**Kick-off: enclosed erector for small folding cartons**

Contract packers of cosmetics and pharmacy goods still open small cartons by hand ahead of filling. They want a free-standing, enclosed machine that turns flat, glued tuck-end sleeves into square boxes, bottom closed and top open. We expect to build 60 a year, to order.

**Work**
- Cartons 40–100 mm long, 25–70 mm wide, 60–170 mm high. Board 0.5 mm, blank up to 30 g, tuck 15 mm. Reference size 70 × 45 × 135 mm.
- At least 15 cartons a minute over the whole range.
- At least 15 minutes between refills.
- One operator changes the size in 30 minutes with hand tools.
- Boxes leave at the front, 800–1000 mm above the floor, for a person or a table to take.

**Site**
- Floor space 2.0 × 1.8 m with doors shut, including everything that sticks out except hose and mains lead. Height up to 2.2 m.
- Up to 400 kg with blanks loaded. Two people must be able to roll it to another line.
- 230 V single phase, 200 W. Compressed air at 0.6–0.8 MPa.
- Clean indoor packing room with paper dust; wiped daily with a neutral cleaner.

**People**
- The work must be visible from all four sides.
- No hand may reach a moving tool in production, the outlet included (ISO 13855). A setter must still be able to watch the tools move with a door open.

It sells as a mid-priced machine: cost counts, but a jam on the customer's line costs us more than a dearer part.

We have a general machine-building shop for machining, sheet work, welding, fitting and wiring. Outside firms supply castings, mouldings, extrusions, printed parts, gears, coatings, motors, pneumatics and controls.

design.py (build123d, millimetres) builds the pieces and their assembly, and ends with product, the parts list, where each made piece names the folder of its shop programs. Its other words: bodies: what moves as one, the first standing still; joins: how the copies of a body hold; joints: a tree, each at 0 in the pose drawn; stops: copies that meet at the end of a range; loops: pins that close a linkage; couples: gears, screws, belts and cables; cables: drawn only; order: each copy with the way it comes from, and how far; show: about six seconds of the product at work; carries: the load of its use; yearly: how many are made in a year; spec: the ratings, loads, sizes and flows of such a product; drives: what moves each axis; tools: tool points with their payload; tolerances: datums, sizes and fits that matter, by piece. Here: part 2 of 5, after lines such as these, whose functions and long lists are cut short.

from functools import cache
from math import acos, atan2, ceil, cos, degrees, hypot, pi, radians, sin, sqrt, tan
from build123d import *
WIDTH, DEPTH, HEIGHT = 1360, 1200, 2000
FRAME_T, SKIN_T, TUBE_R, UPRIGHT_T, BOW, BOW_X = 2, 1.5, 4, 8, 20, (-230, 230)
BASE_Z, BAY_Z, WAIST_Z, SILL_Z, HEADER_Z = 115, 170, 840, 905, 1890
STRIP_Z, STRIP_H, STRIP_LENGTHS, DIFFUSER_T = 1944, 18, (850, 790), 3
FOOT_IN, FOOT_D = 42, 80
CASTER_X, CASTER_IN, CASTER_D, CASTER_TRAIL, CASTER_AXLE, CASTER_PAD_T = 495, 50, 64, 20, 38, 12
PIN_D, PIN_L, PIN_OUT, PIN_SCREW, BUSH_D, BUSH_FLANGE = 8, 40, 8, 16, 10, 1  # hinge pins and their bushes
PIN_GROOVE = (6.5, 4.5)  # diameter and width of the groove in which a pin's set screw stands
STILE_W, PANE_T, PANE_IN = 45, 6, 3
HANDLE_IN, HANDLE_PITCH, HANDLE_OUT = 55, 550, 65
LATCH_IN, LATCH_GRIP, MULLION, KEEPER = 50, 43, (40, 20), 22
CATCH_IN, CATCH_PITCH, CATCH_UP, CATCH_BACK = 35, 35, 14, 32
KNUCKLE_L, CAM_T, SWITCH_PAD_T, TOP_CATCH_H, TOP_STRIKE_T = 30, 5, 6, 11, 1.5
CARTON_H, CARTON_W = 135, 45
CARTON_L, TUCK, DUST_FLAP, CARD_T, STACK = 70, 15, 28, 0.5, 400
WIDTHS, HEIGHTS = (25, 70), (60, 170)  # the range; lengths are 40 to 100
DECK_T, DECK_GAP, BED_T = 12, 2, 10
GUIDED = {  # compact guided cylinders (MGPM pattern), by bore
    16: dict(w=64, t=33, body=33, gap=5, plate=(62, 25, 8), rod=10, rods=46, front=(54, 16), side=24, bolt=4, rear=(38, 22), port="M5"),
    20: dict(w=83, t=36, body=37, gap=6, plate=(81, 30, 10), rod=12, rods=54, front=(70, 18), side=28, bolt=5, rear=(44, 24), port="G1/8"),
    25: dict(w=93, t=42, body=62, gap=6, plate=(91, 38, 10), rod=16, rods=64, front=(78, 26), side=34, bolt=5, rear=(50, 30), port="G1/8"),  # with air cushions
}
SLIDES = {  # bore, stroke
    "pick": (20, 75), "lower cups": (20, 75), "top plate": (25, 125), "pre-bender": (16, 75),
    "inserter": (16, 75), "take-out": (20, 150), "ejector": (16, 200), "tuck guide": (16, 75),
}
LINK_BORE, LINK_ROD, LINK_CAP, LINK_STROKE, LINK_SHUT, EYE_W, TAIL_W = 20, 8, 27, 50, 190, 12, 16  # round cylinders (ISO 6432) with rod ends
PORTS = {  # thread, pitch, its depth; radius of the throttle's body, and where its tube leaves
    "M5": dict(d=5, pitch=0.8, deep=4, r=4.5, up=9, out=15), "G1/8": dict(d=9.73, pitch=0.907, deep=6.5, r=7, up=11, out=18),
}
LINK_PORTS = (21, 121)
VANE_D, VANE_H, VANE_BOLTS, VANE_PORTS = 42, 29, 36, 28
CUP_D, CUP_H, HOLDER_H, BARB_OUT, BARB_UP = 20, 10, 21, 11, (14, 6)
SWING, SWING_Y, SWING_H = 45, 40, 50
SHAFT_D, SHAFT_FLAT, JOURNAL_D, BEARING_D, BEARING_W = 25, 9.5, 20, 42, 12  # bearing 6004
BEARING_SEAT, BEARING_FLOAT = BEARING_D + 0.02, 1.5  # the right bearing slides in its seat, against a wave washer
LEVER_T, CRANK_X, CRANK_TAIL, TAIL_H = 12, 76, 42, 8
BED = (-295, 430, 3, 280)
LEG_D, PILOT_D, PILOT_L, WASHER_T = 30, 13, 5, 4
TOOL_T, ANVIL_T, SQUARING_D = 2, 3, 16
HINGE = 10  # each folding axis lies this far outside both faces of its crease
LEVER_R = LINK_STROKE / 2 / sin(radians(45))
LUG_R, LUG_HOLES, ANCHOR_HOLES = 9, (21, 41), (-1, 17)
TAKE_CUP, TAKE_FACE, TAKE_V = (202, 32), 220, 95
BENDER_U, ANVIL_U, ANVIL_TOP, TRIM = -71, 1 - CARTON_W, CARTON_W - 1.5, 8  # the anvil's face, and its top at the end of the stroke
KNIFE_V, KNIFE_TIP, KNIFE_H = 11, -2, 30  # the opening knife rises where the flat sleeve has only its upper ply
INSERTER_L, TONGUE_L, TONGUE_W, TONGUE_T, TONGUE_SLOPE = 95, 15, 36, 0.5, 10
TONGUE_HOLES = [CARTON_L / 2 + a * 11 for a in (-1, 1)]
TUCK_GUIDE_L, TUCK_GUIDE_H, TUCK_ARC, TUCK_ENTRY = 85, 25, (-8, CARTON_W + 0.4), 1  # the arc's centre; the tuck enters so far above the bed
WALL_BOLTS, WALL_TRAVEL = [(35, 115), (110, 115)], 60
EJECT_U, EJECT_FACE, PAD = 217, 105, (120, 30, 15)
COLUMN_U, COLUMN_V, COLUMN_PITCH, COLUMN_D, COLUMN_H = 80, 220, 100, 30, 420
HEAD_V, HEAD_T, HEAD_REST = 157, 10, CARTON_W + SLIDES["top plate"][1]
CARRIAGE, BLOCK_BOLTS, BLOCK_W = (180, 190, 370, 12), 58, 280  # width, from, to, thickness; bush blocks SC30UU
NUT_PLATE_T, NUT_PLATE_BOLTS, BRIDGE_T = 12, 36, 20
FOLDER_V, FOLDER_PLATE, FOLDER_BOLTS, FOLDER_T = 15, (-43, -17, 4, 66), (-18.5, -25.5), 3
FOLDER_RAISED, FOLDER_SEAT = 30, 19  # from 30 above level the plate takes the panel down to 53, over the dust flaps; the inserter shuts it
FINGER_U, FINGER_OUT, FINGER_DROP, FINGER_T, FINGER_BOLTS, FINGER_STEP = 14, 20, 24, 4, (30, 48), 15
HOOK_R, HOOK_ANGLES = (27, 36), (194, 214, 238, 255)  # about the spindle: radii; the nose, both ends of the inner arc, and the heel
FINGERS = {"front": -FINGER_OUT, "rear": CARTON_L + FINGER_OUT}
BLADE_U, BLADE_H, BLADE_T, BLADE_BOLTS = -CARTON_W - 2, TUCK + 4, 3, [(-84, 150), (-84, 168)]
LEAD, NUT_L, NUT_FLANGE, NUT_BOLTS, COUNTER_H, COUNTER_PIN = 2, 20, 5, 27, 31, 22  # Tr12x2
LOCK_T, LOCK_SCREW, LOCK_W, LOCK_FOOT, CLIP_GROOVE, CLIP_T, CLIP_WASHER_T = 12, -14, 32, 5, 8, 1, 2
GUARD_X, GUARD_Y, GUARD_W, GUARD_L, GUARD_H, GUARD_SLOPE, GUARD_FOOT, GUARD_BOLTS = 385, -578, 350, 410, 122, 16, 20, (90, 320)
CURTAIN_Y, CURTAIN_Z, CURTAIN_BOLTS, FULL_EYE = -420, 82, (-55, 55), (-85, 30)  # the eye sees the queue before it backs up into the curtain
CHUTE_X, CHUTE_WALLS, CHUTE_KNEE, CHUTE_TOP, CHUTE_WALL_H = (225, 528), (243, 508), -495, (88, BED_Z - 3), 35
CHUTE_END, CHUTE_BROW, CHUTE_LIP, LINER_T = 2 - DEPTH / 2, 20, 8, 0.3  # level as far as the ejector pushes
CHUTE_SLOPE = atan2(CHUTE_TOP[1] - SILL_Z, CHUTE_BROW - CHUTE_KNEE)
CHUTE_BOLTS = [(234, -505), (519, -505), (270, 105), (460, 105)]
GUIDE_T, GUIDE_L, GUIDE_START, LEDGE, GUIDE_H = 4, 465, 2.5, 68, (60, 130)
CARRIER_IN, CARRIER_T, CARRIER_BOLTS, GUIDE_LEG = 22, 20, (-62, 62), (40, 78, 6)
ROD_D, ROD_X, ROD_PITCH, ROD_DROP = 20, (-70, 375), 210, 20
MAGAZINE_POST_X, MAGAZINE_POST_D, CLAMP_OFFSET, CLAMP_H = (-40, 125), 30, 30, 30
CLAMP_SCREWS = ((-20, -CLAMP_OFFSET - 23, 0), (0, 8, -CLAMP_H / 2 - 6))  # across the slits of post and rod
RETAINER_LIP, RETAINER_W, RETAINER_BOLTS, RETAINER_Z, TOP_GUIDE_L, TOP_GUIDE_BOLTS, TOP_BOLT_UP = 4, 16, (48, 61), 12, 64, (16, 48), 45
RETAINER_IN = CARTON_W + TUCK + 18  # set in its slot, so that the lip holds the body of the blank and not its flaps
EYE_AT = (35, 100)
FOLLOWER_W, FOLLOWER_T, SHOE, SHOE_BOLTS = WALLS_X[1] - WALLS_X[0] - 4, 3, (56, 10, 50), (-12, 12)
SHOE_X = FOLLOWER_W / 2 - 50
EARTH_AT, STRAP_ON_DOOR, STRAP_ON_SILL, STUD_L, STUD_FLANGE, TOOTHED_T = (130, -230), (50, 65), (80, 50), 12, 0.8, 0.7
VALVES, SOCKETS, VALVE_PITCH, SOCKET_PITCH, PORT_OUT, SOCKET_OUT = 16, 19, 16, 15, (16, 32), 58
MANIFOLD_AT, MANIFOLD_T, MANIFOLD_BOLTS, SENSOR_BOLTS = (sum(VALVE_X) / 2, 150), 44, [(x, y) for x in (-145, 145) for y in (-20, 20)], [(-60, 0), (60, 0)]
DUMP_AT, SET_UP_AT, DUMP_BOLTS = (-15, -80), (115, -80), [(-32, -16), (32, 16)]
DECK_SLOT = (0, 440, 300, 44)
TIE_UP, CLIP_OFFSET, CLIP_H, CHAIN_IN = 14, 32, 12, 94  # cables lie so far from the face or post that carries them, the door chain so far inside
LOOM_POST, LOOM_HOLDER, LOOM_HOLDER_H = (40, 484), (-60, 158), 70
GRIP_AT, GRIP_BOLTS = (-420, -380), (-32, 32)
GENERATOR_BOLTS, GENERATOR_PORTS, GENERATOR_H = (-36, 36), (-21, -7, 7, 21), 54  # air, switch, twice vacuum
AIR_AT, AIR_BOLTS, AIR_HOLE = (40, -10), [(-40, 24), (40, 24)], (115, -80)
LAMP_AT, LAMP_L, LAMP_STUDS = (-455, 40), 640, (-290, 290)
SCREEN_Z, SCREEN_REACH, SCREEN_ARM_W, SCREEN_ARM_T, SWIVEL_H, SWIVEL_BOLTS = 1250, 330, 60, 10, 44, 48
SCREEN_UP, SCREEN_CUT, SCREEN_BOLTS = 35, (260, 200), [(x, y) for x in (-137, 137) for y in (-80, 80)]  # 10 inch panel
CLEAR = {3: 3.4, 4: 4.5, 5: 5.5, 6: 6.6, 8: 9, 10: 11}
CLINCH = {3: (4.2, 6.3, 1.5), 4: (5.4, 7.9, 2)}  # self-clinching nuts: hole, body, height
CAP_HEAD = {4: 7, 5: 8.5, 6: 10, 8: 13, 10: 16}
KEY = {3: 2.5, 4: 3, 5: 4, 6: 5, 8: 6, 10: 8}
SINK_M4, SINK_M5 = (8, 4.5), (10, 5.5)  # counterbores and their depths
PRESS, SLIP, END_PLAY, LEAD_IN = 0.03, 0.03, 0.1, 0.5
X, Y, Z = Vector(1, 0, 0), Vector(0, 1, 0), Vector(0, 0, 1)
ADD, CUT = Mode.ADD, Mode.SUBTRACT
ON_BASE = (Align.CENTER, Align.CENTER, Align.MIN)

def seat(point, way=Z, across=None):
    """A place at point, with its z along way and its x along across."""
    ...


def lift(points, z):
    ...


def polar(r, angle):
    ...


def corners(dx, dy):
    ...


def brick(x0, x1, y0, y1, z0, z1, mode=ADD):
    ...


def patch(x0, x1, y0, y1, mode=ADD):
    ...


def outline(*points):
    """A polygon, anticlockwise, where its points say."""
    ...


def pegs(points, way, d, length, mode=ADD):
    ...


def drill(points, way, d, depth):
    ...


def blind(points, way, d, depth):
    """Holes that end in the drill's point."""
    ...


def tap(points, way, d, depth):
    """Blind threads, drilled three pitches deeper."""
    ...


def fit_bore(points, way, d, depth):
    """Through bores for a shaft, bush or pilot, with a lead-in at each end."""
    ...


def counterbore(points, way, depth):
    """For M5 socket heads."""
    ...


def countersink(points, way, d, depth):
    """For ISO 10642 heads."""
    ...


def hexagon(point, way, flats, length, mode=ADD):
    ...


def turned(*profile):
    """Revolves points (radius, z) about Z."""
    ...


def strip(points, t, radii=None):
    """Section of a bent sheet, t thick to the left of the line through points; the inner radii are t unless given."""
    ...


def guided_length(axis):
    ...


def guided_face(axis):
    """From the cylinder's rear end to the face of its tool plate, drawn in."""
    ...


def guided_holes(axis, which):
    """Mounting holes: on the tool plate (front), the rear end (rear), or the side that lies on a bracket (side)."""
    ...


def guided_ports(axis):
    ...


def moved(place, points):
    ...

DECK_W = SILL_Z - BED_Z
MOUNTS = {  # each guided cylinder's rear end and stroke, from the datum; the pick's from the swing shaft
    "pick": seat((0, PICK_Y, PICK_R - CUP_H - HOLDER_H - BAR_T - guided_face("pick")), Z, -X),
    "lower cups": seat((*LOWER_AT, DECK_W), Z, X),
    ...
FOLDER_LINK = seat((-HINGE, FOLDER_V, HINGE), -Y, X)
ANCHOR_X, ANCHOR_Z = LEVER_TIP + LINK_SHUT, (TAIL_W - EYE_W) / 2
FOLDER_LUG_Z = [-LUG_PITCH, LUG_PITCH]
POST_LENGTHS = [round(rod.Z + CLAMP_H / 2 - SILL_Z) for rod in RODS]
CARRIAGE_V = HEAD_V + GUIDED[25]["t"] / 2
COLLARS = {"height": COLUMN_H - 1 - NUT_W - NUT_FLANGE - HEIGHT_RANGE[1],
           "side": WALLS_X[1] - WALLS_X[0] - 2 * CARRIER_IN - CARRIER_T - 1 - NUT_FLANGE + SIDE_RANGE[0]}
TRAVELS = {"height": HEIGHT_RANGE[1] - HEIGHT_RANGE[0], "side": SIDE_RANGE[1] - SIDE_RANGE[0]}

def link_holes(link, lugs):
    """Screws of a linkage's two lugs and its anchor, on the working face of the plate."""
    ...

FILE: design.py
def make_tuck_anvil():
    back, height = ANVIL_U - BENDER_U + ANVIL_T, ANVIL_TOP - SLIDES["pre-bender"][1] - DECK_W - guided_face("pre-bender")
    with BuildPart() as anvil:
        extrude(Plane.XZ * strip([(-20, 0), (back, 0), (back, height)], ANVIL_T), CARTON_L / 2 - 1, both=True)
        with BuildSketch():
            with GridLocations(0, GUIDED[16]["front"][0], 1, 2):
                SlotCenterToCenter(GUIDED[16]["front"][1] + TRIM, CLEAR[5])
        extrude(amount=ANVIL_T, mode=CUT)
    return anvil.part


def make_opening_knife():
    """Blunt, and welded to the anvil. It lifts the closing panel beside its crease, and so parts the plies before the squaring plate turns."""
    root = ANVIL_U + ANVIL_T
    with BuildPart() as knife:
        with BuildSketch() as shape:
            outline((root, 0), (root, -KNIFE_H), (KNIFE_TIP, -6), (KNIFE_TIP, 0))
            fillet(shape.vertices().group_by(Axis.X)[-1], 1)
        extrude(amount=ANVIL_T / 2, both=True)
    return knife.part


def make_tuck_guide():
    """As it stands against the carton. The tuck's tip slides off the blade and down this arc, which curls it past square and into the mouth."""
    (u, w), back, middle = TUCK_ARC, -TUCK_GUIDE_L, -BED_T - GUIDED[16]["t"] / 2
    tip, top = (u + sqrt(CARTON_W**2 - (w - TUCK_ENTRY) ** 2), TUCK_ENTRY), (u - sqrt(CARTON_W**2 - (w - TUCK_GUIDE_H) ** 2), TUCK_GUIDE_H)
    with BuildPart() as guide:
        with BuildSketch() as shape:
            with BuildLine():
                ThreePointArc(tip, (u, w - CARTON_W), top)
                Polyline(top, (top[0] - 6, TUCK_GUIDE_H), (top[0] - 14, 0), (back, 0), (back, middle - 15), (back + 10, middle - 15), (back + 10, -9), (tip[0], -5), tip)
            make_face()
            fillet(shape.vertices().filter_by(lambda v: back < v.X < top[0] - 10 and v.Y > middle), 4)
        extrude(amount=LEVER_T / 2, both=True)
        drill([(back, middle + a * GUIDED[16]["front"][1] / 2, 0) for a in (-1, 1)], X, CLEAR[5], 10)
    return guide.part


def make_inserter():
    half = GUIDED[16]["front"][0] / 2
    with BuildPart() as inserter:
        with BuildSketch() as shape:
            patch(0, 10, -half - 7, half + 7)
            patch(0, INSERTER_L, -17, 17)
            fillet(shape.vertices().filter_by(lambda v: abs(v.Y) < 20), 4)
        extrude(amount=LEVER_T / 2, both=True)
        drill([(0, a * half, 0) for a in (-1, 1)], X, CLEAR[5], 10)
    return inserter.part


def make_tuck_tongue():
    """Between the two guides it leads the middle of the tuck over the edge of the carton's floor."""
    apex = TUCK_ENTRY + TONGUE_T
    with BuildPart() as tongue:
        section = strip([(0, -BED_T - 1), (0, apex), (-TONGUE_L, apex - TONGUE_L * tan(radians(TONGUE_SLOPE)))], TONGUE_T, [4 * TONGUE_T])
        extrude(Plane.XZ.offset(-CARTON_L / 2) * section, TONGUE_W / 2, both=True)
        drill([(0, v, -BED_T / 2 - 1) for v in TONGUE_HOLES], -X, CLEAR[3], TONGUE_T)
    return tongue.part


def make_rear_wall():
    with BuildPart() as wall:
        extrude(Plane.YZ.offset(5) * strip([(CARTON_L, 22), (CARTON_L, 0), (WALL_BOLTS[0][1] + WALL_TRAVEL / 2 + 12, 0)], TOOL_T), CARTON_H, dir=X)
        with BuildSketch():
            with Locations(*WALL_BOLTS):
                SlotCenterToCenter(WALL_TRAVEL, CLEAR[6], rotation=90)
        extrude(amount=TOOL_T, mode=CUT)
    return wall.part


def make_ejector_pad():
    with BuildPart() as pad:
        with BuildSketch():
            RectangleRounded(PAD[0], PAD[1], 4)
            with Locations((TAKE_CUP[0] - EJECT_U, -PAD[1] / 2 - 17.5)):  # passes over the take-out cup
                Circle(20, mode=CUT)
        extrude(amount=PAD[2])
        counterbore(lift(corners(*GUIDED[16]["front"]), PAD[2]), -Z, PAD[2])
    return pad.part


def make_chute():
    with BuildPart() as chute:
        back, height = CHUTE_TOP[0], CHUTE_TOP[1] - SILL_Z
        section = strip([(CHUTE_END, CHUTE_LIP), (CHUTE_END, 0), (CHUTE_KNEE, 0), (CHUTE_BROW, height), (back, height), (back, 0), (back + 26, 0)], SKIN_T)
        extrude(Plane.YZ.offset(CHUTE_X[0]) * section, CHUTE_X[1] - CHUTE_X[0], dir=X)
        drill(lift(CHUTE_BOLTS, 0), Z, CLEAR[5], SKIN_T)
    return chute.part


SLIDE_KNEE, SLIDE_BROW = (y - SKIN_T * tan(CHUTE_SLOPE / 2) for y in (CHUTE_KNEE, CHUTE_BROW))  # on the chute's upper face


def make_chute_wall():
    """It ends short of the widest blank on the bed; the light curtain looks through its window."""
    start, end = 25 - DEPTH / 2, CHUTE_BROW - 5
    rise, window = ((y - SLIDE_KNEE) * tan(CHUTE_SLOPE) for y in (end, CURTAIN_Y))
    with BuildPart() as wall:
        with BuildSketch() as shape:
            outline((start, 0), (SLIDE_KNEE, 0), (end, rise), (end, rise + CHUTE_WALL_H), (SLIDE_KNEE, CHUTE_WALL_H), (start, CHUTE_WALL_H))
            fillet(shape.vertices(), 6)
            with Locations((CURTAIN_Y, window + CHUTE_WALL_H / 2)):
                SlotOverall(CHUTE_WALL_H - 10, 12, rotation=90, mode=CUT)
        extrude(amount=TOOL_T)
    return wall.part


GUARD_HOLES = [(a * (GUARD_W + GUARD_FOOT) / 2, y) for a in (-1, 1) for y in GUARD_BOLTS]
GUARD_ROOF = Pos(0, 0, GUARD_H) * Rot(X=GUARD_SLOPE)
CURTAIN_SEATS = [seat((a * (GUARD_W / 2 - SKIN_T), CURTAIN_Y - GUARD_Y, CURTAIN_Z), -a * X, Y) for a in (-1, 1)]


def make_outlet_guard():
    """Tunnel behind the outlet. A hand passes its light curtain 250 before it can reach a tool (ISO 13855: 14 resolution, 0.12 s to stop)."""
    half, skirt = GUARD_W / 2, 10
    near, far = moved(GUARD_ROOF, [(0, y, -skirt) for y in (0, GUARD_L)])
    with BuildPart() as guard:
        section = GUARD_ROOF * Plane.XZ.location * strip([(half, -skirt), (half, 0), (-half, 0), (-half, -skirt)], SKIN_T)
        extrude(section, GUARD_L, dir=far - near)
        with BuildSketch(Plane.YZ.offset(half)) as side:
            outline((near.Y, skirt), (far.Y, skirt), (far.Y, far.Z), (near.Y, near.Z))
        for a in (-1, 1):
            extrude(Pos(X=(a - 1) * half) * side.sketch, SKIN_T, dir=X * -a)
            foot = [(a * (half - SKIN_T), skirt), (a * (half - SKIN_T), 0), (a * (half + GUARD_FOOT), 0)]
            extrude(Plane.XZ.offset(-near.Y) * strip(foot[::a], SKIN_T), far.Y - near.Y, dir=Y)
        drill(lift(GUARD_HOLES, 0), Z, CLEAR[5], SKIN_T)
        for place, outward in zip(CURTAIN_SEATS, (-X, X)):
            drill(moved(place, [(0, y, 0) for y in CURTAIN_BOLTS]), outward, CLEAR[4], SKIN_T)
            drill([place.position], outward, 10, SKIN_T)
        with Locations(GUARD_ROOF * seat((*FULL_EYE, 0), -Z)):
            Cylinder(12.5 / 2, SKIN_T, align=ON_BASE, mode=CUT)
    return guard.part


# ================================================================ top head and its column
def make_top_plate():
    tail, notch, ear = ANCHOR_X - HINGE + 28, FINGER_U + 9, FINGER_U + FINGER_BOLTS[1] + 12
    with BuildPart() as plate:
        with BuildSketch() as shape:
            outline((notch, -38), (ear, -38), (ear, -6), (tail, -6), (tail, 32), (140, 32), (140, 177), (-97, 177), (-97, 140),
                    (notch, 140), (notch, 50), (BED[2], 50), (BED[2], -10), (notch, -10))
            fillet(shape.vertices(), 7)
        extrude(amount=HEAD_T)
        counterbore(link_holes(FOLDER_LINK, FOLDER_LUG_Z), Z, HEAD_T)
        counterbore([(COLUMN_U + x, HEAD_V + y, 0) for x, y in corners(*GUIDED[25]["front"])], Z, HEAD_T)
        rows = [FINGERS["front"]] + [FINGERS["rear"] + k * FINGER_STEP for k in range(-2, 3)]
        drill([(FINGER_U + x, v, 0) for x in FINGER_BOLTS for v in rows] + lift(BLADE_BOLTS + [LOOM_HOLDER], 0), Z, 5, HEAD_T)
    return plate.part


def make_folder_lever():
    """The plate's seat lies along x, and is short enough to pass the blade of the narrowest carton."""
    seat_y, angle = FOLDER_T - HINGE, 45 + FOLDER_RAISED
    with BuildPart() as lever:
        with BuildSketch() as shape:
            Circle(LUG_R)
            with Locations(polar(LEVER_R / 2, angle)):
                SlotCenterToCenter(LEVER_R, 16, rotation=angle)
            patch(-FOLDER_SEAT, 0, seat_y, 1)
            patch(-LUG_R, LUG_R, -LUG_R, seat_y, CUT)
            fillet(shape.vertices().filter_by(lambda v: 0 < v.Y < LUG_R and abs(hypot(v.X, v.Y) - LUG_R) < 0.01), 4)
        extrude(amount=LEVER_T / 2, both=True)
        fit_bore([(0, 0, -LEVER_T / 2)], Z, 10 - PRESS, LEVER_T)
        drill([(*polar(LEVER_R, angle), -LEVER_T / 2)], Z, 6, LEVER_T)
        drill([(u + HINGE, seat_y, 0) for u in FOLDER_BOLTS], Y, 3, LEVER_T)
    return lever.part


def make_folder_plate():
    with BuildPart() as plate:
        with BuildSketch() as shape:
            patch(*FOLDER_PLATE)
            patch(FOLDER_PLATE[1], FOLDER_BOLTS[0] + 5.5, FOLDER_V - 5.5, FOLDER_V + 5.5)  # a tab between the lugs
            fillet(shape.vertices(), 1.5)
        extrude(amount=FOLDER_T)
        countersink([(u, FOLDER_V, 0) for u in FOLDER_BOLTS], Z, 3, FOLDER_T)
    return plate.part


def make_finger_bracket():
    with BuildPart() as bracket:
        with BuildSketch() as shape:
            patch(-25, FINGER_BOLTS[1] + 9, -15, 15)
            fillet(shape.vertices(), 4)
            with Locations(*[(x, 0) for x in FINGER_BOLTS]):
                SlotCenterToCenter(FINGER_STEP, CLEAR[5], rotation=90, mode=CUT)
        extrude(amount=HEAD_T)
        fit_bore([(0, 0, 0)], Z, 14.2, HEAD_T)
        for size in ((CLEAR[4], HEAD_T), SINK_M4):
            drill([(a * VANE_BOLTS / 2, 0, 0) for a in (-1, 1)], Z, *size)
    return bracket.part


SPINDLE_TOP, SPINDLE_SCREW = HEAD_T - 1, 4.5


def make_finger_spindle():
    with BuildPart() as spindle:
        turned((0, -FINGER_DROP - 3), (3.9, -FINGER_DROP - 3), (3.9, -FINGER_DROP), (7, -FINGER_DROP), (7, SPINDLE_TOP - 0.5), (6.5, SPINDLE_TOP), (0, SPINDLE_TOP))
        blind([(0, 0, SPINDLE_TOP)], -Z, 6, 12)
        drill([(0, -7, SPINDLE_SCREW)], Y, 4, 7)
    return spindle.part


def make_dust_finger():
    """A hook that circles the carton's corner. Its nose meets the flap's face 15 from the crease, and holds it 15 degrees past square."""
    (inner, outer), (nose, throat, crook, heel) = HOOK_R, HOOK_ANGLES
    with BuildPart() as finger:
        with BuildSketch() as shape:
            with BuildLine():
                CenterArc((0, 0), outer, nose, heel - nose)
                Polyline(polar(outer, heel), polar(6, heel + 80), polar(6, heel - 100), polar(inner, crook))
                CenterArc((0, 0), inner, throat, crook - throat)
                Line(polar(inner, throat), polar(outer, nose))
            make_face()
            fillet(shape.vertices().filter_by(lambda v: hypot(v.X, v.Y) > 10), 2)
            Circle(9)
            Circle(4, mode=CUT)
        extrude(amount=FINGER_T / 2, both=True)
    return finger.part


def make_tuck_blade():
    """It comes down beside the raised anvil, wipes the tuck down, and holds it there until the guides take over."""
    u, v = BLADE_BOLTS[1]
    with BuildPart() as blade:
        extrude(Plane.XZ.offset(-4) * strip([(BLADE_U, -BLADE_H), (BLADE_U, 0), (u - 13, 0)], BLADE_T), v + 5, dir=Y)
        with BuildSketch():
            with Locations(*BLADE_BOLTS):
                SlotCenterToCenter(TRIM, CLEAR[5])
        extrude(amount=-BLADE_T, mode=CUT)
    return blade.part


def make_carriage():
    """x across the column, y up from the bed."""
    width, low, high, t = CARRIAGE
    with BuildPart() as carriage:
        with BuildSketch() as shape:
            outline((-width / 2, BLOCK_W - 40), (-30, low), (30, low), (width / 2, BLOCK_W - 40), (width / 2, BLOCK_W + 40), (30, high), (-30, high), (-width / 2, BLOCK_W + 40))
            fillet(shape.vertices(), 6)
        extrude(amount=-t)
        drill([(p.X - COLUMN_U, p.Z, 0) for p in moved(MOUNTS["top plate"], guided_holes("top plate", "side"))], -Z, 5, t)
        drill([(a * COLUMN_PITCH / 2 + x, BLOCK_W + y, 0) for a in (-1, 1) for x, y in corners(BLOCK_BOLTS, BLOCK_BOLTS)], -Z, 6, t)
        tap([(a * NUT_PLATE_BOLTS / 2, high, -t / 2) for a in (-1, 1)], -Y, 5, 11)
    return carriage.part


def nut_seat(t):
    fit_bore([(0, 0, 0)], Z, 18.2, t)
    drill([(a * NUT_BOLTS / 2, 0, 0) for a in (-1, 1)], Z, 4, t)


def make_nut_plate():
    front = CARRIAGE_V - COLUMN_V
    with BuildPart() as plate:
        with BuildSketch() as shape:
            patch(-25, 25, front, 20)
            fillet(shape.vertices(), 4)
        extrude(amount=NUT_PLATE_T)
        nut_seat(NUT_PLATE_T)
        drill([(a * NUT_PLATE_BOLTS / 2, front + CARRIAGE[3] / 2, 0) for a in (-1, 1)], Z, CLEAR[5], NUT_PLATE_T)
    return plate.part


def screw_seat(t):
    """Bore for a lead screw's two bushes, and the hole for its counter's pin."""
    fit_bore([(0, 0, 0)], Z, 12, t)
    drill([(COUNTER_PIN, 0, 0)], Z, 6.2, t)


def make_bridge():
    with BuildPart() as bridge:
        with BuildSketch():
            SlotCenterToCenter(COLUMN_PITCH, 36)
        extrude(amount=BRIDGE_T)
        screw_seat(BRIDGE_T)
        drill([(a * COLUMN_PITCH / 2, 0, 0) for a in (-1, 1)], Z, CLEAR[10], BRIDGE_T)
    return bridge.part


# ================================================================ magazine
def make_magazine_post(level):
    with BuildPart() as post:
        Cylinder(MAGAZINE_POST_D / 2, POST_LENGTHS[level], align=ON_BASE)
        tap([(0, 0, 0)], Z, 10, 22)
    return post.part


def carrier(bore):
    """Bar under a side guide: x along the stack, y toward the guide."""
    with BuildSketch() as shape:
        RectangleRounded(ROD_PITCH + 50, 2 * ROD_DROP, 4)
    extrude(shape.sketch, CARRIER_T)
    fit_bore([(a * ROD_PITCH / 2, 0, 0) for a in (-1, 1)], Z, bore, CARRIER_T)
    drill([(x, 0, 0) for x in CARRIER_BOLTS], Z, 6, CARRIER_T)


def make_fixed_carrier():
    with BuildPart() as bar:
        carrier(ROD_D + SLIP)
        screw_seat(CARRIER_T)
        drill([(a * ROD_PITCH / 2, -ROD_DROP, CARRIER_T / 2) for a in (-1, 1)], Y, 6, ROD_DROP)
    return bar.part


def make_sliding_carrier():
    with BuildPart() as bar:
        carrier(ROD_D + 3)
        nut_seat(CARRIER_T)
    return bar.part


def make_side_guide():
    """Ledge and wall, from their inner corner; alike at both ends, so that it serves left and right."""
    half, (low, high) = GUIDE_L / 2, GUIDE_H
    with BuildPart() as guide:
        extrude(strip([(-GUIDE_T, high), (-GUIDE_T, -GUIDE_T), (LEDGE, -GUIDE_T)], GUIDE_T), half, both=True)
        with BuildSketch(Plane.YZ):
            outline((low, half - TOP_GUIDE_L - 6), (high, half - TOP_GUIDE_L - 50), (high, half), (low, half))
            mirror(about=Plane.XZ)
        extrude(amount=-GUIDE_T, mode=CUT)
        for a in (-1, 1):
            drill([(x, 0, a * (half - RETAINER_Z)) for x in RETAINER_BOLTS], -Y, 4, GUIDE_T)
            drill([(0, TOP_BOLT_UP, a * (half - z)) for z in TOP_GUIDE_BOLTS], -X, 4, GUIDE_T)
            drill([(0, EYE_AT[0], a * (half - EYE_AT[1]))], -X, 12, GUIDE_T)  # M12x1
    return guide.part


def make_guide_leg():
    """Welded under a ledge, and clamped to the carrier's side through its slot."""
    w, h, t = GUIDE_LEG
    travel = WIDTHS[1] - WIDTHS[0]
    with BuildPart() as leg:
        with BuildSketch() as shape:
            patch(-w / 2, w / 2, -h, 0)
            fillet(shape.vertices().group_by(Axis.Y)[0], 6)
            with Locations((0, -ROD_DROP - travel / 2)):
                SlotCenterToCenter(travel, CLEAR[6], rotation=90, mode=CUT)
        extrude(amount=t)
    return leg.part


def make_top_guide():
    """Slides on the outside of a side guide to suit the width of the flat blank."""
    top, half = CARTON_L + CARTON_W + 0.5, TOP_GUIDE_L / 2
    with BuildPart() as guide:
        extrude(strip([(LEDGE, top + GUIDE_T), (-2 * GUIDE_T, top + GUIDE_T), (-2 * GUIDE_T, -20)], GUIDE_T), half, both=True)
        with BuildSketch(Plane.YZ.offset(-GUIDE_T)):
            with Locations(*[(TOP_BOLT_UP - 2.5, half - z) for z in TOP_GUIDE_BOLTS]):
                SlotCenterToCenter(105, CLEAR[4])
        extrude(amount=-GUIDE_T, mode=CUT)
        drill([(x, top, a * (half - RETAINER_Z)) for a in (-1, 1) for x in RETAINER_BOLTS], Y, 4, GUIDE_T)
    return guide.part


def make_retainer(mirrored=False):
    """Its lip holds the lowest blank back by one edge; its slot, toward the wall, serves every width of carton."""
    z = GUIDE_START + RETAINER_Z
    first, last = RETAINER_BOLTS[0] - RETAINER_IN - WIDTHS[1] + CARTON_W, RETAINER_BOLTS[1] - RETAINER_IN - WIDTHS[0] + CARTON_W
    with BuildPart() as retainer:
        extrude(Plane.YZ * strip([(-TOOL_T, z + 10), (-TOOL_T, -TOOL_T), (GUIDE_T + RETAINER_LIP, -TOOL_T)], TOOL_T), LEDGE, both=True)
        with BuildSketch(Plane.XZ) as shape:
            patch(first - 7, last + 7, z - 7.5, z + 7.5)
            fillet(shape.vertices().filter_by(lambda v: v.X < 0 or v.Y > z), 4)
            patch(-RETAINER_W / 2, RETAINER_W / 2, -2 * TOOL_T, z)
            with Locations(((first + last) / 2, z)):
                SlotCenterToCenter(last - first, CLEAR[4], mode=CUT)
        extrude(amount=RETAINER_W, both=True, mode=Mode.INTERSECT)
        if mirrored:
            mirror(about=Plane.YZ, mode=Mode.REPLACE)
    return retainer.part


def make_follower():
    """Its weight keeps the stack against the retainers. After the last blank it stops on their lips: the upper ones by its edge, the lower by its shoes."""
    with BuildPart() as follower:
        extrude(Plane.YZ * strip([(0, SHOE[2]), (0, 0), (CARTON_L + CARTON_W - 0.5 - SHOE[1], 0)], FOLLOWER_T), FOLLOWER_W / 2, both=True)
        with BuildSketch():
            with Locations((0, 72)):
                SlotOverall(100, 26)
        extrude(amount=FOLLOWER_T, mode=CUT)
        drill([(a * SHOE_X, 0, SHOE[2] / 2 + z) for a in (-1, 1) for z in SHOE_BOLTS], Y, CLEAR[4], FOLLOWER_T)
    return follower.part


def make_shoe():
    with BuildPart() as shoe:
        with BuildSketch():
            RectangleRounded(SHOE[2], SHOE[0], 4)
        extrude(amount=SHOE[1])
        drill([(x, 0, 0) for x in SHOE_BOLTS], Z, 4, SHOE[1])
    return shoe.part


# ================================================================ standard parts
def shank(d, length, top=0):
    c = min(0.12 * d, 0.6)
    return [(0, -length), (d / 2 - c, -length), (d / 2, c - length), (d / 2, top)]


@cache
def cap_screw(d, length):  # ISO 4762
    r = CAP_HEAD[d] / 2
    with BuildPart() as screw:
        turned(*shank(d, length), (r, 0), (r, 0.9 * d), (0.9 * r, d), (0, d))
        hexagon((0, 0, d), -Z, KEY[d], 0.55 * d, CUT)
    return screw.part


@cache
def button_screw(d, length):  # ISO 7380
    r, h = min(0.95 * d, 5.25), 0.55 * d
    with BuildPart() as screw:
        turned(*shank(d, length), (r, 0), (r, 0.15 * h), (0.85 * r, 0.5 * h), (0.45 * r, h), (0, h))
        hexagon((0, 0, h), -Z, KEY[d - 1] if d > 3 else 2, 0.6 * h, CUT)
    return screw.part


@cache
def sunk_screw(d, length):  # ISO 10642
    with BuildPart() as screw:
        turned(*shank(d, length, -0.62 * d), (1.12 * d, 0), (0, 0))
        hexagon((0, 0, 0), -Z, KEY[d - 1] if d > 3 else 2, 0.44 * d, CUT)
    return screw.part


@cache
def set_screw(d, length):  # ISO 4026
    with BuildPart() as screw:
        turned(*shank(d, length), (0, 0))
        hexagon((0, 0, 0), -Z, d / 2, 0.39 * length, CUT)
    return screw.part


def shoulder_screw(length):  # ISO 7379, shoulder 8, thread M6
    with BuildPart() as screw:
        turned(*shank(6, length + 9.5, -length - 0.1), (3.98, -length - 0.1), (3.98, 0), (6.5, 0), (6.5, 5), (6, 5.5), (0, 5.5))
        hexagon((0, 0, 5.5), -Z, 4, 3, CUT)
    return screw.part


def clinch_stud(d, length):
    with BuildPart() as stud:
        turned((0, 0), (d / 2, 0), (d / 2, length - 0.5), (d / 2 - 0.5, length), (0, length))
    return stud.part


def weld_stud():  # ISO 13918, M6
    with BuildPart() as stud:
        turned((0, 0), (3.75, 0), (3.75, STUD_FLANGE), (3, STUD_FLANGE), (3, STUD_L - 0.5), (2.5, STUD_L), (0, STUD_L))
    return stud.part


def dowel(d, length):  # ISO 2338
    c = 0.1 * d
    with BuildPart() as pin:
        turned((0, 0), (d / 2 - c, 0), (d / 2, c), (d / 2, length - c), (d / 2 - c, length), (0, length))
    return pin.part


def hinge_pin():
    r, root, at, half = PIN_D / 2, PIN_GROOVE[0] / 2, PIN_OUT + PIN_SCREW, PIN_GROOVE[1] / 2
    with BuildPart() as pin:
        turned((0, 0), (r - 0.8, 0), (r, 0.8), (r, at - half), (root, at - half), (root, at + half), (r, at + half), (r, PIN_L - 0.8), (r - 0.8, PIN_L), (0, PIN_L))
    return pin.part


def e_clip():  # DIN 6799
    with BuildPart() as clip:
        Cylinder(8, CLIP_T, align=ON_BASE)
        drill([(0, 0, 0)], Z, CLIP_GROOVE, CLIP_T)
        brick(-8, 0, -3.5, 3.5, 0, CLIP_T, CUT)
    return clip.part


def wave_washer():
    """For the outer ring of a 6004; it stands 0.3 higher than its gap"""
    t, pitch = 0.4, 9.5
    rise = BEARING_FLOAT + 0.3 - t
    with BuildPart() as washer:
        extrude(Plane.XZ * strip([(k * pitch, rise * (k % 2)) for k in range(-3, 4)], t, [2] * 5), BEARING_D / 2, both=True)
        Cylinder(BEARING_D / 2 - 0.5, 10, mode=Mode.INTERSECT)
        Cylinder(BEARING_D / 2 - 4, 10, mode=CUT)
    return washer.part


def nut(d, flats, height):
    with BuildPart() as part:
        hexagon((0, 0, 0), Z, flats, height)
        drill([(0, 0, 0)], Z, d, height)
    return part.part


def ring(bore, d, length):
    with BuildPart() as part:
        Cylinder(d / 2, length, align=ON_BASE)
        drill([(0, 0, 0)], Z, bore, length)
    return part.part


def flanged_bush(bore, d, flange, length):
    """Plain bearing, oversize for an H7 bore; its flange lies on z = 0."""
    end = BUSH_FLANGE - length
    with BuildPart() as bush:
        turned((bore / 2, end), (d / 2 - 0.3, end), (d / 2 + 0.025, end + 0.5), (d / 2 + 0.025, 0), (flange / 2, 0), (flange / 2, BUSH_FLANGE), (bore / 2, BUSH_FLANGE))
    return bush.part


def clinch_nut(d):
    hole, body, height = CLINCH[d]
    with BuildPart() as part:
        turned((d / 2, -0.9), (hole / 2, -0.9), (hole / 2, 0), (body / 2, 0), (body / 2, height), (d / 2, height))
    return part.part


def ground_shaft(d, length, thread=0):
    r = d / 2 - 0.01
    with BuildPart() as shaft:
        turned((0, 0), (r - 1, 0), (r, 1), (r, length - 1), (r - 1, length), (0, length))
        if thread:
            tap([(0, 0, 0)], Z, thread, 22)
            tap([(0, 0, length)], -Z, thread, 22)
    return shaft.part


def grommet():
    with BuildPart() as part:
        turned((7, -2), (12, -2), (12, 0), (10, 0), (10, FRAME_T), (12, FRAME_T), (12, FRAME_T + 2), (7, FRAME_T + 2))
    return part.part


def cable_bush():
    with BuildPart() as part:
        turned((8, -13), (9.5, -13), (10.1, -12), (10.1, 0), (12, 0), (12, 2), (8, 2))
    return part.part


def slot_grommet():
    length, width = DECK_SLOT[2:]
    with BuildPart() as part:
        with BuildSketch():
            RectangleRounded(length + 12, width + 12, 18)
        extrude(amount=2)
        with BuildSketch():
            RectangleRounded(length, width, 12)
        extrude(amount=-DECK_T - 2)
        with BuildSketch():
            RectangleRounded(length - 4, width - 4, 10)
        extrude(amount=DECK_T + 2, both=True, mode=CUT)
    return part.part


def cable_tie():
    """A self-adhesive base with its tie; the cables pass along x."""
    with BuildPart() as tie:
        brick(-14, 14, -7, 7, 0, 3)
        brick(-2.5, 2.5, -4, 4, 3, TIE_UP - 6)
        pegs([(-2.5, 0, TIE_UP)], X, 18.5, 5)
        drill([(-2.5, 0, TIE_UP)], X, 16, 5)
    return tie.part


def post_clip():
    with BuildPart() as clip:
        with BuildSketch():
            Circle(LEG_D / 2 + 3)
            patch(0, CLIP_OFFSET, -5, 5)
            with Locations((CLIP_OFFSET, 0)):
                Circle(13)
                Circle(11, mode=CUT)
            Circle(LEG_D / 2, mode=CUT)
        extrude(amount=CLIP_H / 2, both=True)
    return clip.part


def loom_holder():
    """A ring on a stem; the looms pass along y."""
    with BuildPart() as holder:
        turned(*shank(5, 7), (4, 0), (4, LOOM_HOLDER_H - 11), (0, LOOM_HOLDER_H - 11))
        hexagon((0, 0, 0), Z, 10, 5)
        pegs([(0, -CLIP_H / 2, LOOM_HOLDER_H)], Y, 28, CLIP_H)
        drill([(0, -CLIP_H / 2, LOOM_HOLDER_H)], Y, 22, CLIP_H)
    return holder.part


def gland(bore):  # M20x1.5
    with BuildPart() as part:
        turned((0, -13), (10, -13), (10, 0), (11.5, 0), (11.5, 20), (8, 27), (0, 27))
        hexagon((0, 0, 0), Z, 24, 5)
        drill([(0, 0, -13)], Z, bore, 40)
    return part.part


# ================================================================ bought hardware of the cabinet
def foot():
    with BuildPart() as part:
        turned((0, 12), (FOOT_D / 2 - 1, 12), (FOOT_D / 2 - 1, 16), (30, 27), (13, 41), (8, 44), (8, 165), (0, 165))
        hexagon((0, 0, 48), Z, 24, 13)
        hexagon((0, 0, 65), Z, 24, 14)
    return part.part


def foot_pad():
    with BuildPart() as part:
        turned((0, 0), (FOOT_D / 2 - 2, 0), (FOOT_D / 2, 2), (FOOT_D / 2, 12), (0, 12))
    return part.part


CASTER_TOP = BASE_Z - CASTER_PAD_T


def caster_fork():
    with BuildPart() as fork:
        turned((0, 78), (26, 78), (26, 86), (22, 92), (0, 92))
        hexagon((0, 0, 92), Z, 22, CASTER_TOP - 92)
        pegs([(0, 0, CASTER_TOP)], Z, 12, CASTER_PAD_T - 1)
        for x in (-24, 21):
            with BuildSketch(Plane.YZ.offset(x)) as leg:
                outline((CASTER_TRAIL - 9, CASTER_AXLE - 9), (CASTER_TRAIL + 11, CASTER_AXLE - 9), (24, 84), (-12, 84))
                fillet(leg.vertices().group_by(Axis.Y)[0], 8)
            extrude(amount=3)
        brick(-24, 24, -12, 24, 78, 84)
        pegs([(-24, CASTER_TRAIL, CASTER_AXLE)], X, 10, 48)
        for way in (X, -X):
            hexagon((24 * way.X, CASTER_TRAIL, CASTER_AXLE), way, 13, 6)
        brick(-14, 14, 20, 62, 76, 79)  # brake pedal
    return fork.part


def caster_wheel():
    r = CASTER_D / 2
    with BuildPart() as wheel:
        turned((5.05, -20.5), (r - 5, -20.5), (r, -15), (r, -5), (r - 4, -1.5), (14, -1.5), (14, 1.5), (r - 4, 1.5), (r, 5), (r, 15), (r - 5, 20.5), (5.05, 20.5))
    return wheel.part

def bow_handle():
    """Oval 30 x 14, standing on z = 0 and running along y."""
    end, top = HANDLE_PITCH / 2 + 3, HANDLE_OUT - 7
    with BuildPart() as handle:
        with BuildLine(Plane.YZ) as bow:
            FilletPolyline((-end - 14, -15), (54 - end, top), (end - 54, top), (end + 14, -15), radius=85)
        with BuildSketch(Plane(bow.line @ 0, x_dir=X, z_dir=bow.line % 0)):
            SlotOverall(30, 14)
        sweep(path=bow.line)
        split(bisect_by=Plane.XY, keep=Keep.TOP)
        drill([(0, a * HANDLE_PITCH / 2, 0) for a in (-1, 1)], Z, 5, 7)
    return handle.part


def latch_body():
    with BuildPart() as body:
        with BuildSketch():
            SlotOverall(100, 32, rotation=90)
        extrude(amount=6)
        fillet(body.edges().group_by(Axis.Z)[-1], 3)
        pegs([(0, 0, 0)], -Z, 20, LATCH_GRIP - 1)
        drill([(0, 0, 6)], -Z, 12.1, LATCH_GRIP + 6)
    return body.part


def latch_handle():
    with BuildPart() as handle:
        with BuildSketch(Plane.XY.offset(6)):
            SlotOverall(86, 20, rotation=90)
        extrude(amount=7)
        fillet(handle.edges().group_by(Axis.Z)[-1], 4)
        pegs([(0, 0, 6)], -Z, 12, LATCH_GRIP + 6)
        brick(-4, 4, -4, 4, 0.1 - LATCH_GRIP - CAM_T, -LATCH_GRIP)
        drill([(0, 0, -LATCH_GRIP - CAM_T)], Z, 6, 12)
    return handle.part


SWITCH_FACE = PANE_IN + PANE_T + 10


def door_switch():
    """Coded safety switch with a holding magnet; it stands on the sill."""
    with BuildPart() as switch:
        brick(-24, 24, SWITCH_FACE - CATCH_BACK, 13, 0, 20)
        pegs([(x, 13, 10) for x in (-8, 8)], Y, 8, 10)
        drill([(a * CATCH_PITCH / 2, 0, 0) for a in (-1, 1)], Z, CLEAR[4], 20)
    return switch.part


def door_strike():
    with BuildPart() as strike:
        brick(-24, 24, -8, 8, 0, 10)
        drill([(a * CATCH_PITCH / 2, 0, 0) for a in (-1, 1)], Z, 4, 10)
    return strike.part


def top_catch():  # hangs under the header; it stops and holds the pane's upper corner
    with BuildPart() as catch:
        brick(-24, 24, PANE_IN + PANE_T + TOP_STRIKE_T - CATCH_BACK, 8, -TOP_CATCH_H, 0)
        drill([(a * CATCH_PITCH / 2, 0, 0) for a in (-1, 1)], -Z, CLEAR[4], TOP_CATCH_H)
    return catch.part


def top_strike():
    with BuildPart() as strike:
        with BuildSketch():
            RectangleRounded(48, 16, 2)
        extrude(amount=TOP_STRIKE_T)
    return strike.part


def light_curtain():
    """Emitter or receiver, from the wall of the tunnel, through which its socket stands."""
    with BuildPart() as bar:
        brick(-15, 15, -75, 75, 0, 12)
        brick(-5, 5, -70, 70, 11.5, 12, CUT)
        pegs([(0, 0, 0)], -Z, 8, 12)
        drill([(0, y, 0) for y in CURTAIN_BOLTS], Z, 4, 6)
    return bar.part


def grip_holder():
    with BuildPart() as holder:
        with BuildSketch():
            SlotOverall(80, 24)
        extrude(amount=4)
        Cylinder(23, 50, align=ON_BASE)
        drill([(0, 0, 4)], Z, 41, 50)
        drill([(x, 0, 0) for x in GRIP_BOLTS], Z, CLEAR[4], 4)
    return holder.part


GRIP_L = 150


def enabling_grip():
    with BuildPart() as grip:
        turned((0, 0), (17, 0), (20, 3), (20, 105), (15, 125), (7, 128), (5, GRIP_L), (0, GRIP_L))
        brick(-9, 9, -25, 0, 55, 100)
    return grip.part


def light_strip(side):  # behind its diffuser
    with BuildPart() as bar:
        brick(-STRIP_LENGTHS[side] / 2 - 15, STRIP_LENGTHS[side] / 2 + 15, -16, 16, 0, 12)
    return bar.part


def chamber_lamp():
    with BuildPart() as lamp:
        brick(-16, 16, -LAMP_L / 2, LAMP_L / 2, -3, 0)
        brick(-14, 14, 45 - LAMP_L / 2, LAMP_L / 2 - 45, -24, 0)
        pegs([(0, 45 - LAMP_L / 2, -26)], Y, 26, LAMP_L - 90)
        drill([(0, y, 0) for y in LAMP_STUDS], -Z, CLEAR[4], 3)
    return lamp.part


# ================================================================ bought parts of the screen
def swivel_base():
    with BuildPart() as base:
        turned((10, 0), (35, 0), (35, 14), (15, 14), (15, 34), (10, 34))
        brick(24, 32, 4, 10, 14, 22)
        brick(-10, -4, -32, -24, 14, 22)
        drill([(a * SWIVEL_BOLTS / 2, 0, 0) for a in (-1, 1)], Z, 5, 10)
    return base.part


def swivel_neck():
    with BuildPart() as neck:
        turned((15.02, 14), (22, 14), (22, SWIVEL_H), (10, SWIVEL_H), (10, 34.5), (15.02, 34.5))
        brick(20, 32, -4, 4, 14.5, 22)
        with BuildSketch(Plane.XY.offset(SWIVEL_H)):
            SlotOverall(66, 40, rotation=-45)
            Circle(10, mode=CUT)
        extrude(amount=-8)
        drill(NECK_HOLES, -Z, 5, 8)
    return neck.part


NECK_HOLES = moved(Rot(Z=-45), [(a * SWIVEL_BOLTS / 2, 0, SWIVEL_H) for a in (-1, 1)])


def touchscreen():
    w, h = SCREEN_CUT
    with BuildPart() as screen:
        with BuildSketch():
            RectangleRounded(w + 26, h + 26, 6)
        extrude(amount=-8)
        brick(-109, 109, -82, 82, -8, -7, CUT)
        brick(1 - w / 2, w / 2 - 1, 1 - h / 2, h / 2 - 1, 0, 36)
        drill(lift(SCREEN_BOLTS, 0), -Z, 4, 6)
    return screen.part


def push_button(cap, height):
    with BuildPart() as button:
        turned((0, -height), (cap / 2 - 4, -height), (cap / 2, 4 - height), (cap / 2, 9 - height), (10, 9 - height), (10, -4), (15, -4), (15, 0), (11, 0), (11, 14), (0, 14))
    return button.part


def contact_block():
    with BuildPart() as block:
        brick(-15, 15, -15, 15, 0, 40)
        drill([(0, 0, 0)], Z, 22, 14)
    return block.part


# ================================================================ bought pneumatics
def guided_cylinder(axis):
    bore, stroke = SLIDES[axis]
    size, length = GUIDED[bore], guided_length(axis)
    w, t = size["w"] / 2, size["t"] / 2
    with BuildPart() as body:
        with BuildSketch():
            RectangleRounded(2 * w, 2 * t, 2)
            with Locations(*[(x, y) for x in (-4, 4) for y in (-t, t)]):
                Rectangle(3, 6, mode=CUT)
        extrude(amount=length)
        drill([(a * size["rods"] / 2, 0, 2) for a in (-1, 1)], Z, size["rod"] + 0.06, length)
        drill([(0, 0, 8)], Z, bore, stroke + 10)
        drill([(0, 0, 8)], Z, bore / 2 + 0.06, length)
        drill(guided_holes(axis, "side"), Y, CLEAR[size["bolt"]], 2 * t)
        drill(guided_holes(axis, "rear"), Z, 5, 12)
        drill(guided_ports(axis), -X, PORTS[size["port"]]["d"], PORTS[size["port"]]["deep"])
        for z in (4, length - 26):  # reed switches
            brick(w - 9, w - 4, t, t + 4, z, z + 22)
    return body.part


def guided_slide(axis):
    bore, size, face = SLIDES[axis][0], GUIDED[SLIDES[axis][0]], guided_face(axis)
    with BuildPart() as slide:
        with BuildSketch(Plane.XY.offset(face)):
            RectangleRounded(*size["plate"][:2], 2)
        extrude(amount=-size["plate"][2])
        pegs([(a * size["rods"] / 2, 0, 3) for a in (-1, 1)], Z, size["rod"], face - 4)
        pegs([(0, 0, 8)], Z, bore / 2, face - 9)
        pegs([(0, 0, 8)], Z, bore - 0.06, 10)
        drill(guided_holes(axis, "front"), -Z, 5, size["plate"][2])
    return slide.part


def round_cylinder():
    """From its tail pin, which lies along x."""
    cap, wall = LINK_CAP / 2, LINK_BORE / 2 + 1
    with BuildPart() as body:
        turned((0, 12), (cap, 12), (cap, 30), (wall, 30), (wall, 112), (cap, 112), (cap, 130), (11, 130), (11, 146), (0, 146))
        pegs([(-TAIL_W / 2, 0, 0)], X, 18, TAIL_W)
        brick(-TAIL_W / 2, TAIL_W / 2, -9, 9, 0, 12)
        drill([(-TAIL_W / 2, 0, 0)], X, 8.02, TAIL_W)
        drill([(0, 0, 40)], Z, LINK_BORE, LINK_STROKE + 14)
        drill([(0, 0, 40)], Z, LINK_ROD + 0.06, 110)
        drill([(0, cap, z) for z in LINK_PORTS], -Y, PORTS["G1/8"]["d"], PORTS["G1/8"]["deep"])
        for z in (36, 86):  # reed switches on their bands
            brick(-3, 3, wall - 0.7, wall + 5, z, z + 22)
    return body.part


def round_rod():
    with BuildPart() as rod:
        pegs([(0, 0, 40)], Z, LINK_BORE - 0.06, 14)
        pegs([(0, 0, 40)], Z, LINK_ROD, LINK_SHUT - 48)
        hexagon((0, 0, LINK_SHUT - 40), Z, 11, 5)
        pegs([(0, 0, LINK_SHUT - 35)], Z, 11, 24)
        pegs([(-4.5, 0, LINK_SHUT)], X, 24, 9)
        pegs([(-EYE_W / 2, 0, LINK_SHUT)], X, 11, EYE_W)
        drill([(-EYE_W / 2, 0, LINK_SHUT)], X, 8.02, EYE_W)
    return rod.part


VANE_TOP = [(0, a * VANE_PORTS / 2, VANE_H) for a in (-1, 1)]
VANE_FACE = [(a * VANE_BOLTS / 2, 0, 0) for a in (-1, 1)]


def vane_actuator():
    with BuildPart() as body:
        turned((3.02, -4.5), (7, -4.5), (7, 0), (VANE_D / 2, 0), (VANE_D / 2, VANE_H), (8, VANE_H), (8, VANE_H + 20), (0, VANE_H + 20),
               (0, 20), (9, 20), (9, 8), (3.02, 8))
        drill(VANE_FACE, Z, 4, 8)
        drill(VANE_TOP, -Z, 5, 4)
    return body.part


def vane_rotor():
    with BuildPart() as rotor:
        turned((0, -20), (2.6, -20), (2.99, -19.5), (2.99, 8), (8.95, 8), (8.95, 19.95), (0, 19.95))
        brick(-3, 3, -3, -2.5, -20, -10, CUT)
    return rotor.part


def throttle(port):
    """Elbow speed controller; its tube leaves along x."""
    d, deep, r, up, out = (PORTS[port][word] for word in ("d", "deep", "r", "up", "out"))
    with BuildPart() as valve:
        turned((0, 0.5 - deep), (d / 2, 0.5 - deep), (d / 2, 0), (r, 0), (r, up + 6), (2, up + 6), (2, up + 10), (r - 1, up + 10), (r - 1, up + 14), (0, up + 14))
        pegs([(0, 0, up)], X, 8, out)
        drill([(out, 0, up)], -X, 4, 6)
    return valve.part


def blanking_plug():
    """For a push-in port of 4."""
    with BuildPart() as plug:
        turned((0, -6), (1.6, -6), (2.02, -5.5), (2.02, 0), (2.02, 8), (3.5, 8), (3.5, 11), (0, 11))
    return plug.part


def cup_holder(height, stud):
    """Hollow stem with a barb toward +x, low down if it has a stud."""
    with BuildPart() as holder:
        turned((0, 0), (5, 0), (5, height), (2.5, height), (2.5, height + 4), (0, height + 4))
        pegs([(0, 0, BARB_UP[stud])], X, 4, BARB_OUT)
        if stud:
            pegs([(0, 0, 0)], -Z, 5, 7)
        else:
            drill([(0, 0, 0)], Z, 5, 10)
    return holder.part


def suction_cup(d, height):
    r = d / 2
    with BuildPart() as cup:
        turned((2.5, 0), (5, 0), (r - 1, 3), (r - 3.5, 5.5), (r, height - 0.6), (r, height), (r - 1, height), (2.5, 6))
    return cup.part


def shock_absorber():
    """From the deck; drawn at the end of its stroke, where the crank lands on the sleeve. The sleeve guides a plunger, which takes the side load."""
    top = SWING_H - TAIL_H
    with BuildPart() as absorber:
        turned((0, -20), (5, -20), (5, top - 26), (7.5, top - 26), (7.5, top), (4, top), (4, top - 1), (3.5, top - 1), (3.5, top), (0, top))
        hexagon((0, 0, 0), Z, 13, 4)
    return absorber.part


def chute_liner():
    """PTFE cloth between the chute's walls, on which card slides from 9 degrees; the slope is 24."""
    height = CHUTE_TOP[1] - SILL_Z
    with BuildPart() as liner:
        section = strip([(CHUTE_END + 2 * SKIN_T, 0), (SLIDE_KNEE, 0), (SLIDE_BROW, height), (CHUTE_TOP[0] - SKIN_T, height)], LINER_T, [SKIN_T - LINER_T, 2 * SKIN_T])
        extrude(Plane.YZ.offset(CHUTE_WALLS[0] + TOOL_T + 3) * section, CHUTE_WALLS[1] - CHUTE_WALLS[0] - TOOL_T - 6, dir=X)
    return liner.part


def photo_eye(wall):
    """M12 barrel that looks along z, flush in a wall."""
    with BuildPart() as eye:
        turned((0, -55), (4, -55), (6, -50), (6, -0.5), (0, -0.5))
        hexagon((0, 0, -wall), -Z, 17, 4)
    return eye.part


def vacuum_generator():
    with BuildPart() as unit:
        brick(-42, 42, -9, 9, 0, 8)
        brick(-28, 28, -9, 9, 0, GENERATOR_H - 8)
        pegs([(x, 0, GENERATOR_H) for x in GENERATOR_PORTS], -Z, 10, 8)
        drill([(x, 0, GENERATOR_H) for x in GENERATOR_PORTS[2:]], -Z, 4, 6)
        drill([(x, 0, 0) for x in GENERATOR_BOLTS], Z, CLEAR[4], 8)
    return unit.part


VALVE_PLACES, SOCKET_PLACES = ([(k - (count - 1) / 2) * pitch for k in range(count)] for count, pitch in ((VALVES, VALVE_PITCH), (SOCKETS, SOCKET_PITCH)))
VACUUM_VALVES = [VALVE_PLACES[k] for k in (6, 8, 11)]  # each feeds a generator from one port; the other is plugged
PORT_UP, MANIFOLD_AIR, MANIFOLD_PLUG, SENSOR_TRUNK = 36, (142, 0, 22), (140, -60, 25), (156, 0, SOCKET_OUT)


def valve_manifold():
    with BuildPart() as manifold:
        brick(-152, 152, -28, 28, 0, 6)
        brick(-128, 128, -28, 28, 0, MANIFOLD_T)
        for x in VALVE_PLACES:
            brick(x - 7.5, x + 7.5, -95, -28, 6, 40)
        pegs([(x, PORT_UP, z) for x in VALVE_PLACES for z in PORT_OUT], -Y, 10, 8)
        drill([(x, PORT_UP, PORT_OUT[0]) for x in VACUUM_VALVES], -Y, 4, 6)
        pegs([MANIFOLD_AIR], -X, 18, 14)
        pegs([(-128, 0, MANIFOLD_AIR[2])], -X, 16, 34)  # exhaust silencer
        brick(119, MANIFOLD_PLUG[0], -85, -35, 15, 35)
        drill(lift(MANIFOLD_BOLTS, 0), Z, CLEAR[4], 6)
        drill(lift(SENSOR_BOLTS, MANIFOLD_T), -Z, 4, 10)
    return manifold.part


def sensor_block():
    with BuildPart() as block:
        brick(-146, 146, -28, 28, MANIFOLD_T, MANIFOLD_T + 28)
        pegs([(x, PORT_UP, SOCKET_OUT) for x in SOCKET_PLACES], -Y, 9, 8)
        pegs([SENSOR_TRUNK], -X, 16, 10)
        drill(lift(SENSOR_BOLTS, MANIFOLD_T), Z, CLEAR[4], 28)
    return block.part


def dump_valve():
    with BuildPart() as valve:
        brick(-40, 40, -23, 23, 0, 6)
        brick(-24, 24, -30, 30, 0, 50)
        for a in (-1, 1):  # a coil for each of its two spools
            brick(a, a * 23, 30, 65, 8, 42)
        brick(-23, 23, 65, 75, 8, 42)
        pegs([(-38, 0, 30)], X, 18, 76)
        pegs([(0, -30, 25)], -Y, 20, 35)
        drill(lift(DUMP_BOLTS, 0), Z, CLEAR[4], 6)
    return valve.part


def set_up_valve():
    with BuildPart() as valve:
        brick(-40, 40, -23, 23, 0, 6)
        brick(-24, 24, -30, 30, 0, 50)
        brick(-14, 14, 30, 75, 8, 42)
        pegs([(-38, 0, 30)], X, 18, 76)
        pegs([(0, -30, 25)], -Y, 30, 45)  # its regulator
        drill(lift(DUMP_BOLTS, 0), Z, CLEAR[4], 6)
    return valve.part


AIR_OUT = 55  # the air line stands this far off the back of the recess


def regulator():
    with BuildPart() as body:
        brick(-48, 48, -14, 32, 0, 6)
        brick(-20, 20, -14, 14, 0, AIR_OUT)
        brick(-27, 27, -22, 24, AIR_OUT - 27, AIR_OUT + 27)
        pegs([(0, 24, AIR_OUT)], Y, 46, 36)
        pegs([(0, 60, AIR_OUT)], Y, 36, 40)
        pegs([(27, 0, AIR_OUT)], X, 20, 14)
        brick(-10, 10, 24, 50, AIR_OUT, AIR_OUT + 27)
        drill(lift(AIR_BOLTS, 0), Z, CLEAR[4], 6)
    return body.part


def filter_bowl():
    with BuildPart() as bowl:
        turned((0, 0), (22, 0), (22, 55), (16, 70), (5, 72), (5, 82), (0, 82))
    return bowl.part


def gauge():
    with BuildPart() as dial:
        turned((0, 0), (21, 0), (23, 2), (23, 22), (20, 22), (20, 20), (0, 20))
        with BuildSketch(Plane.XY.offset(20)):
            with PolarLocations(16, 11, -45, 270, endpoint=True):
                Rectangle(4, 0.8)
        extrude(amount=-0.4, mode=CUT)
        with BuildSketch(Plane.XY.offset(20)):
            with Locations(Rot(Z=63)):
                outline((-5, -1.5), (15, 0), (-5, 1.5))
        extrude(amount=1)
    return dial.part


def shut_off():
    with BuildPart() as valve:
        turned((0, 0), (9, 0), (9, 8), (14, 8), (14, 40), (9, 40), (9, 60), (0, 60))
    return valve.part


# ================================================================ bought guides and adjusters
def bush_block():
    with BuildPart() as block:
        brick(-39, 39, -30, 19, -36, 36)
        brick(-20, 20, 0, 29, -36, 36)
        drill([(0, 0, -36)], Z, COLUMN_D + 0.02, 72)
        drill([(x, -30, z) for x, z in corners(BLOCK_BOLTS, BLOCK_BOLTS)], Y, CLEAR[6], 49)
    return block.part


CLIP_Z = BRIDGE_T + 2 * BUSH_FLANGE + CLIP_WASHER_T + END_PLAY
LOCK_Z = BRIDGE_T + BUSH_FLANGE + LOCK_FOOT
WHEEL_Z = LOCK_Z + LOCK_T + COUNTER_H


def lead_screw(which):
    """From the face of its collar; the nut runs between collar and end ring. A clip and washer on the far bush take the pull, and so carry the head."""
    collar, end = COLLARS[which], COLLARS[which] + TRAVELS[which] + NUT_L
    with BuildPart() as screw:
        turned((0, -end - 5), (8, -end - 5), (8, -end), (6, -end), (6, -collar), (8, -collar), (8, 0), (4.99, 0), (4.99, WHEEL_Z + 21.5), (4.5, WHEEL_Z + 22), (0, WHEEL_Z + 22))
        brick(4, 5, -5, 5, WHEEL_Z + 4, WHEEL_Z + 22, CUT)
        drill([(0, 0, CLIP_Z)], Z, 12, CLIP_T + 0.05)  # groove for DIN 6799 8
        pegs([(0, 0, CLIP_Z)], Z, CLIP_GROOVE, CLIP_T + 0.05)
    return screw.part


def lead_nut():
    with BuildPart() as part:
        turned((6.02, NUT_FLANGE - NUT_L), (9, NUT_FLANGE - NUT_L), (9, 0), (18, 0), (18, NUT_FLANGE), (6.02, NUT_FLANGE))
        drill([(a * NUT_BOLTS / 2, 0, 0) for a in (-1, 1)], Z, CLEAR[4], NUT_FLANGE)
    return part.part


def clamping_plate():
    """Slit to its bore, which the lever draws shut; its pin stands in the bearing block, and the counter's pin stands in it."""
    with BuildPart() as plate:
        brick(LOCK_SCREW - 8, 31, -LOCK_W / 2, LOCK_W / 2, 0, LOCK_T)
        brick(12, 31, -LOCK_W / 2, LOCK_W / 2, -LOCK_FOOT, 0)
        pegs([(COUNTER_PIN, 0, -LOCK_FOOT)], -Z, 6, 8)
        drill([(COUNTER_PIN, 0, LOCK_T)], -Z, 6.2, 9)
        drill([(0, 0, 0)], Z, 10, LOCK_T)
        brick(LOCK_SCREW - 8, 0, -1, 1, 0, LOCK_T, CUT)
        drill([(LOCK_SCREW, -LOCK_W / 2, LOCK_T / 2)], Y, 5, LOCK_W)
        drill([(LOCK_SCREW, -LOCK_W / 2, LOCK_T / 2)], Y, CLEAR[5], LOCK_W / 2)
    return plate.part


def clamp_lever():
    with BuildPart() as lever:
        turned(*shank(5, 25), (5, 0), (5, 8), (6, 8), (6, 24), (0, 24))
        with BuildSketch(Plane.XY.offset(17)):
            with Locations((20, 0)):
                SlotCenterToCenter(40, 9)
        extrude(amount=6)
    return lever.part


def position_counter():
    with BuildPart() as counter:
        with BuildSketch() as shape:
            patch(-16, 31, -16, 16)
            fillet(shape.vertices().group_by(Axis.X)[0], 12)
        extrude(amount=COUNTER_H)
        pegs([(COUNTER_PIN, 0, 0)], -Z, 6, 8)
        drill([(0, 0, 0)], Z, 10.02, COUNTER_H)
    return counter.part


def handwheel():
    with BuildPart() as wheel:
        turned((5, 0), (12, 0), (12, 20), (32, 24), (36, 20), (40, 24), (40, 32), (36, 35), (31, 30), (5, 27))
        pegs([(-32, 0, 28)], Z, 14, 36)
        drill([(0, 0, 10)], X, 5, 12)
    return wheel.part


def cross_clamp():
    """Rod along x, post along z; each bore is slit and drawn shut by its own screw."""
    h = CLAMP_H / 2
    with BuildPart() as clamp:
        pegs([(-20, 0, 0)], X, CLAMP_H, 40)
        brick(-20, 20, -CLAMP_OFFSET - 30, 0, -h, h)
        brick(-20, 20, -8, 8, -h - 12, 0)
        drill([(-20, 0, 0)], X, ROD_D - 0.02, 40)
        drill([(0, -CLAMP_OFFSET, -h)], Z, MAGAZINE_POST_D, CLAMP_H)
        brick(-1, 1, -CLAMP_OFFSET - 30, -CLAMP_OFFSET, -h, h, CUT)
        brick(-20, 20, -1, 1, -h - 12, 0, CUT)
        for head, way, length in zip(CLAMP_SCREWS, (X, -Y), (40, 16)):
            drill([head], way, 6, length)
            drill([head], way, CLEAR[6], length / 2)
    return clamp.part
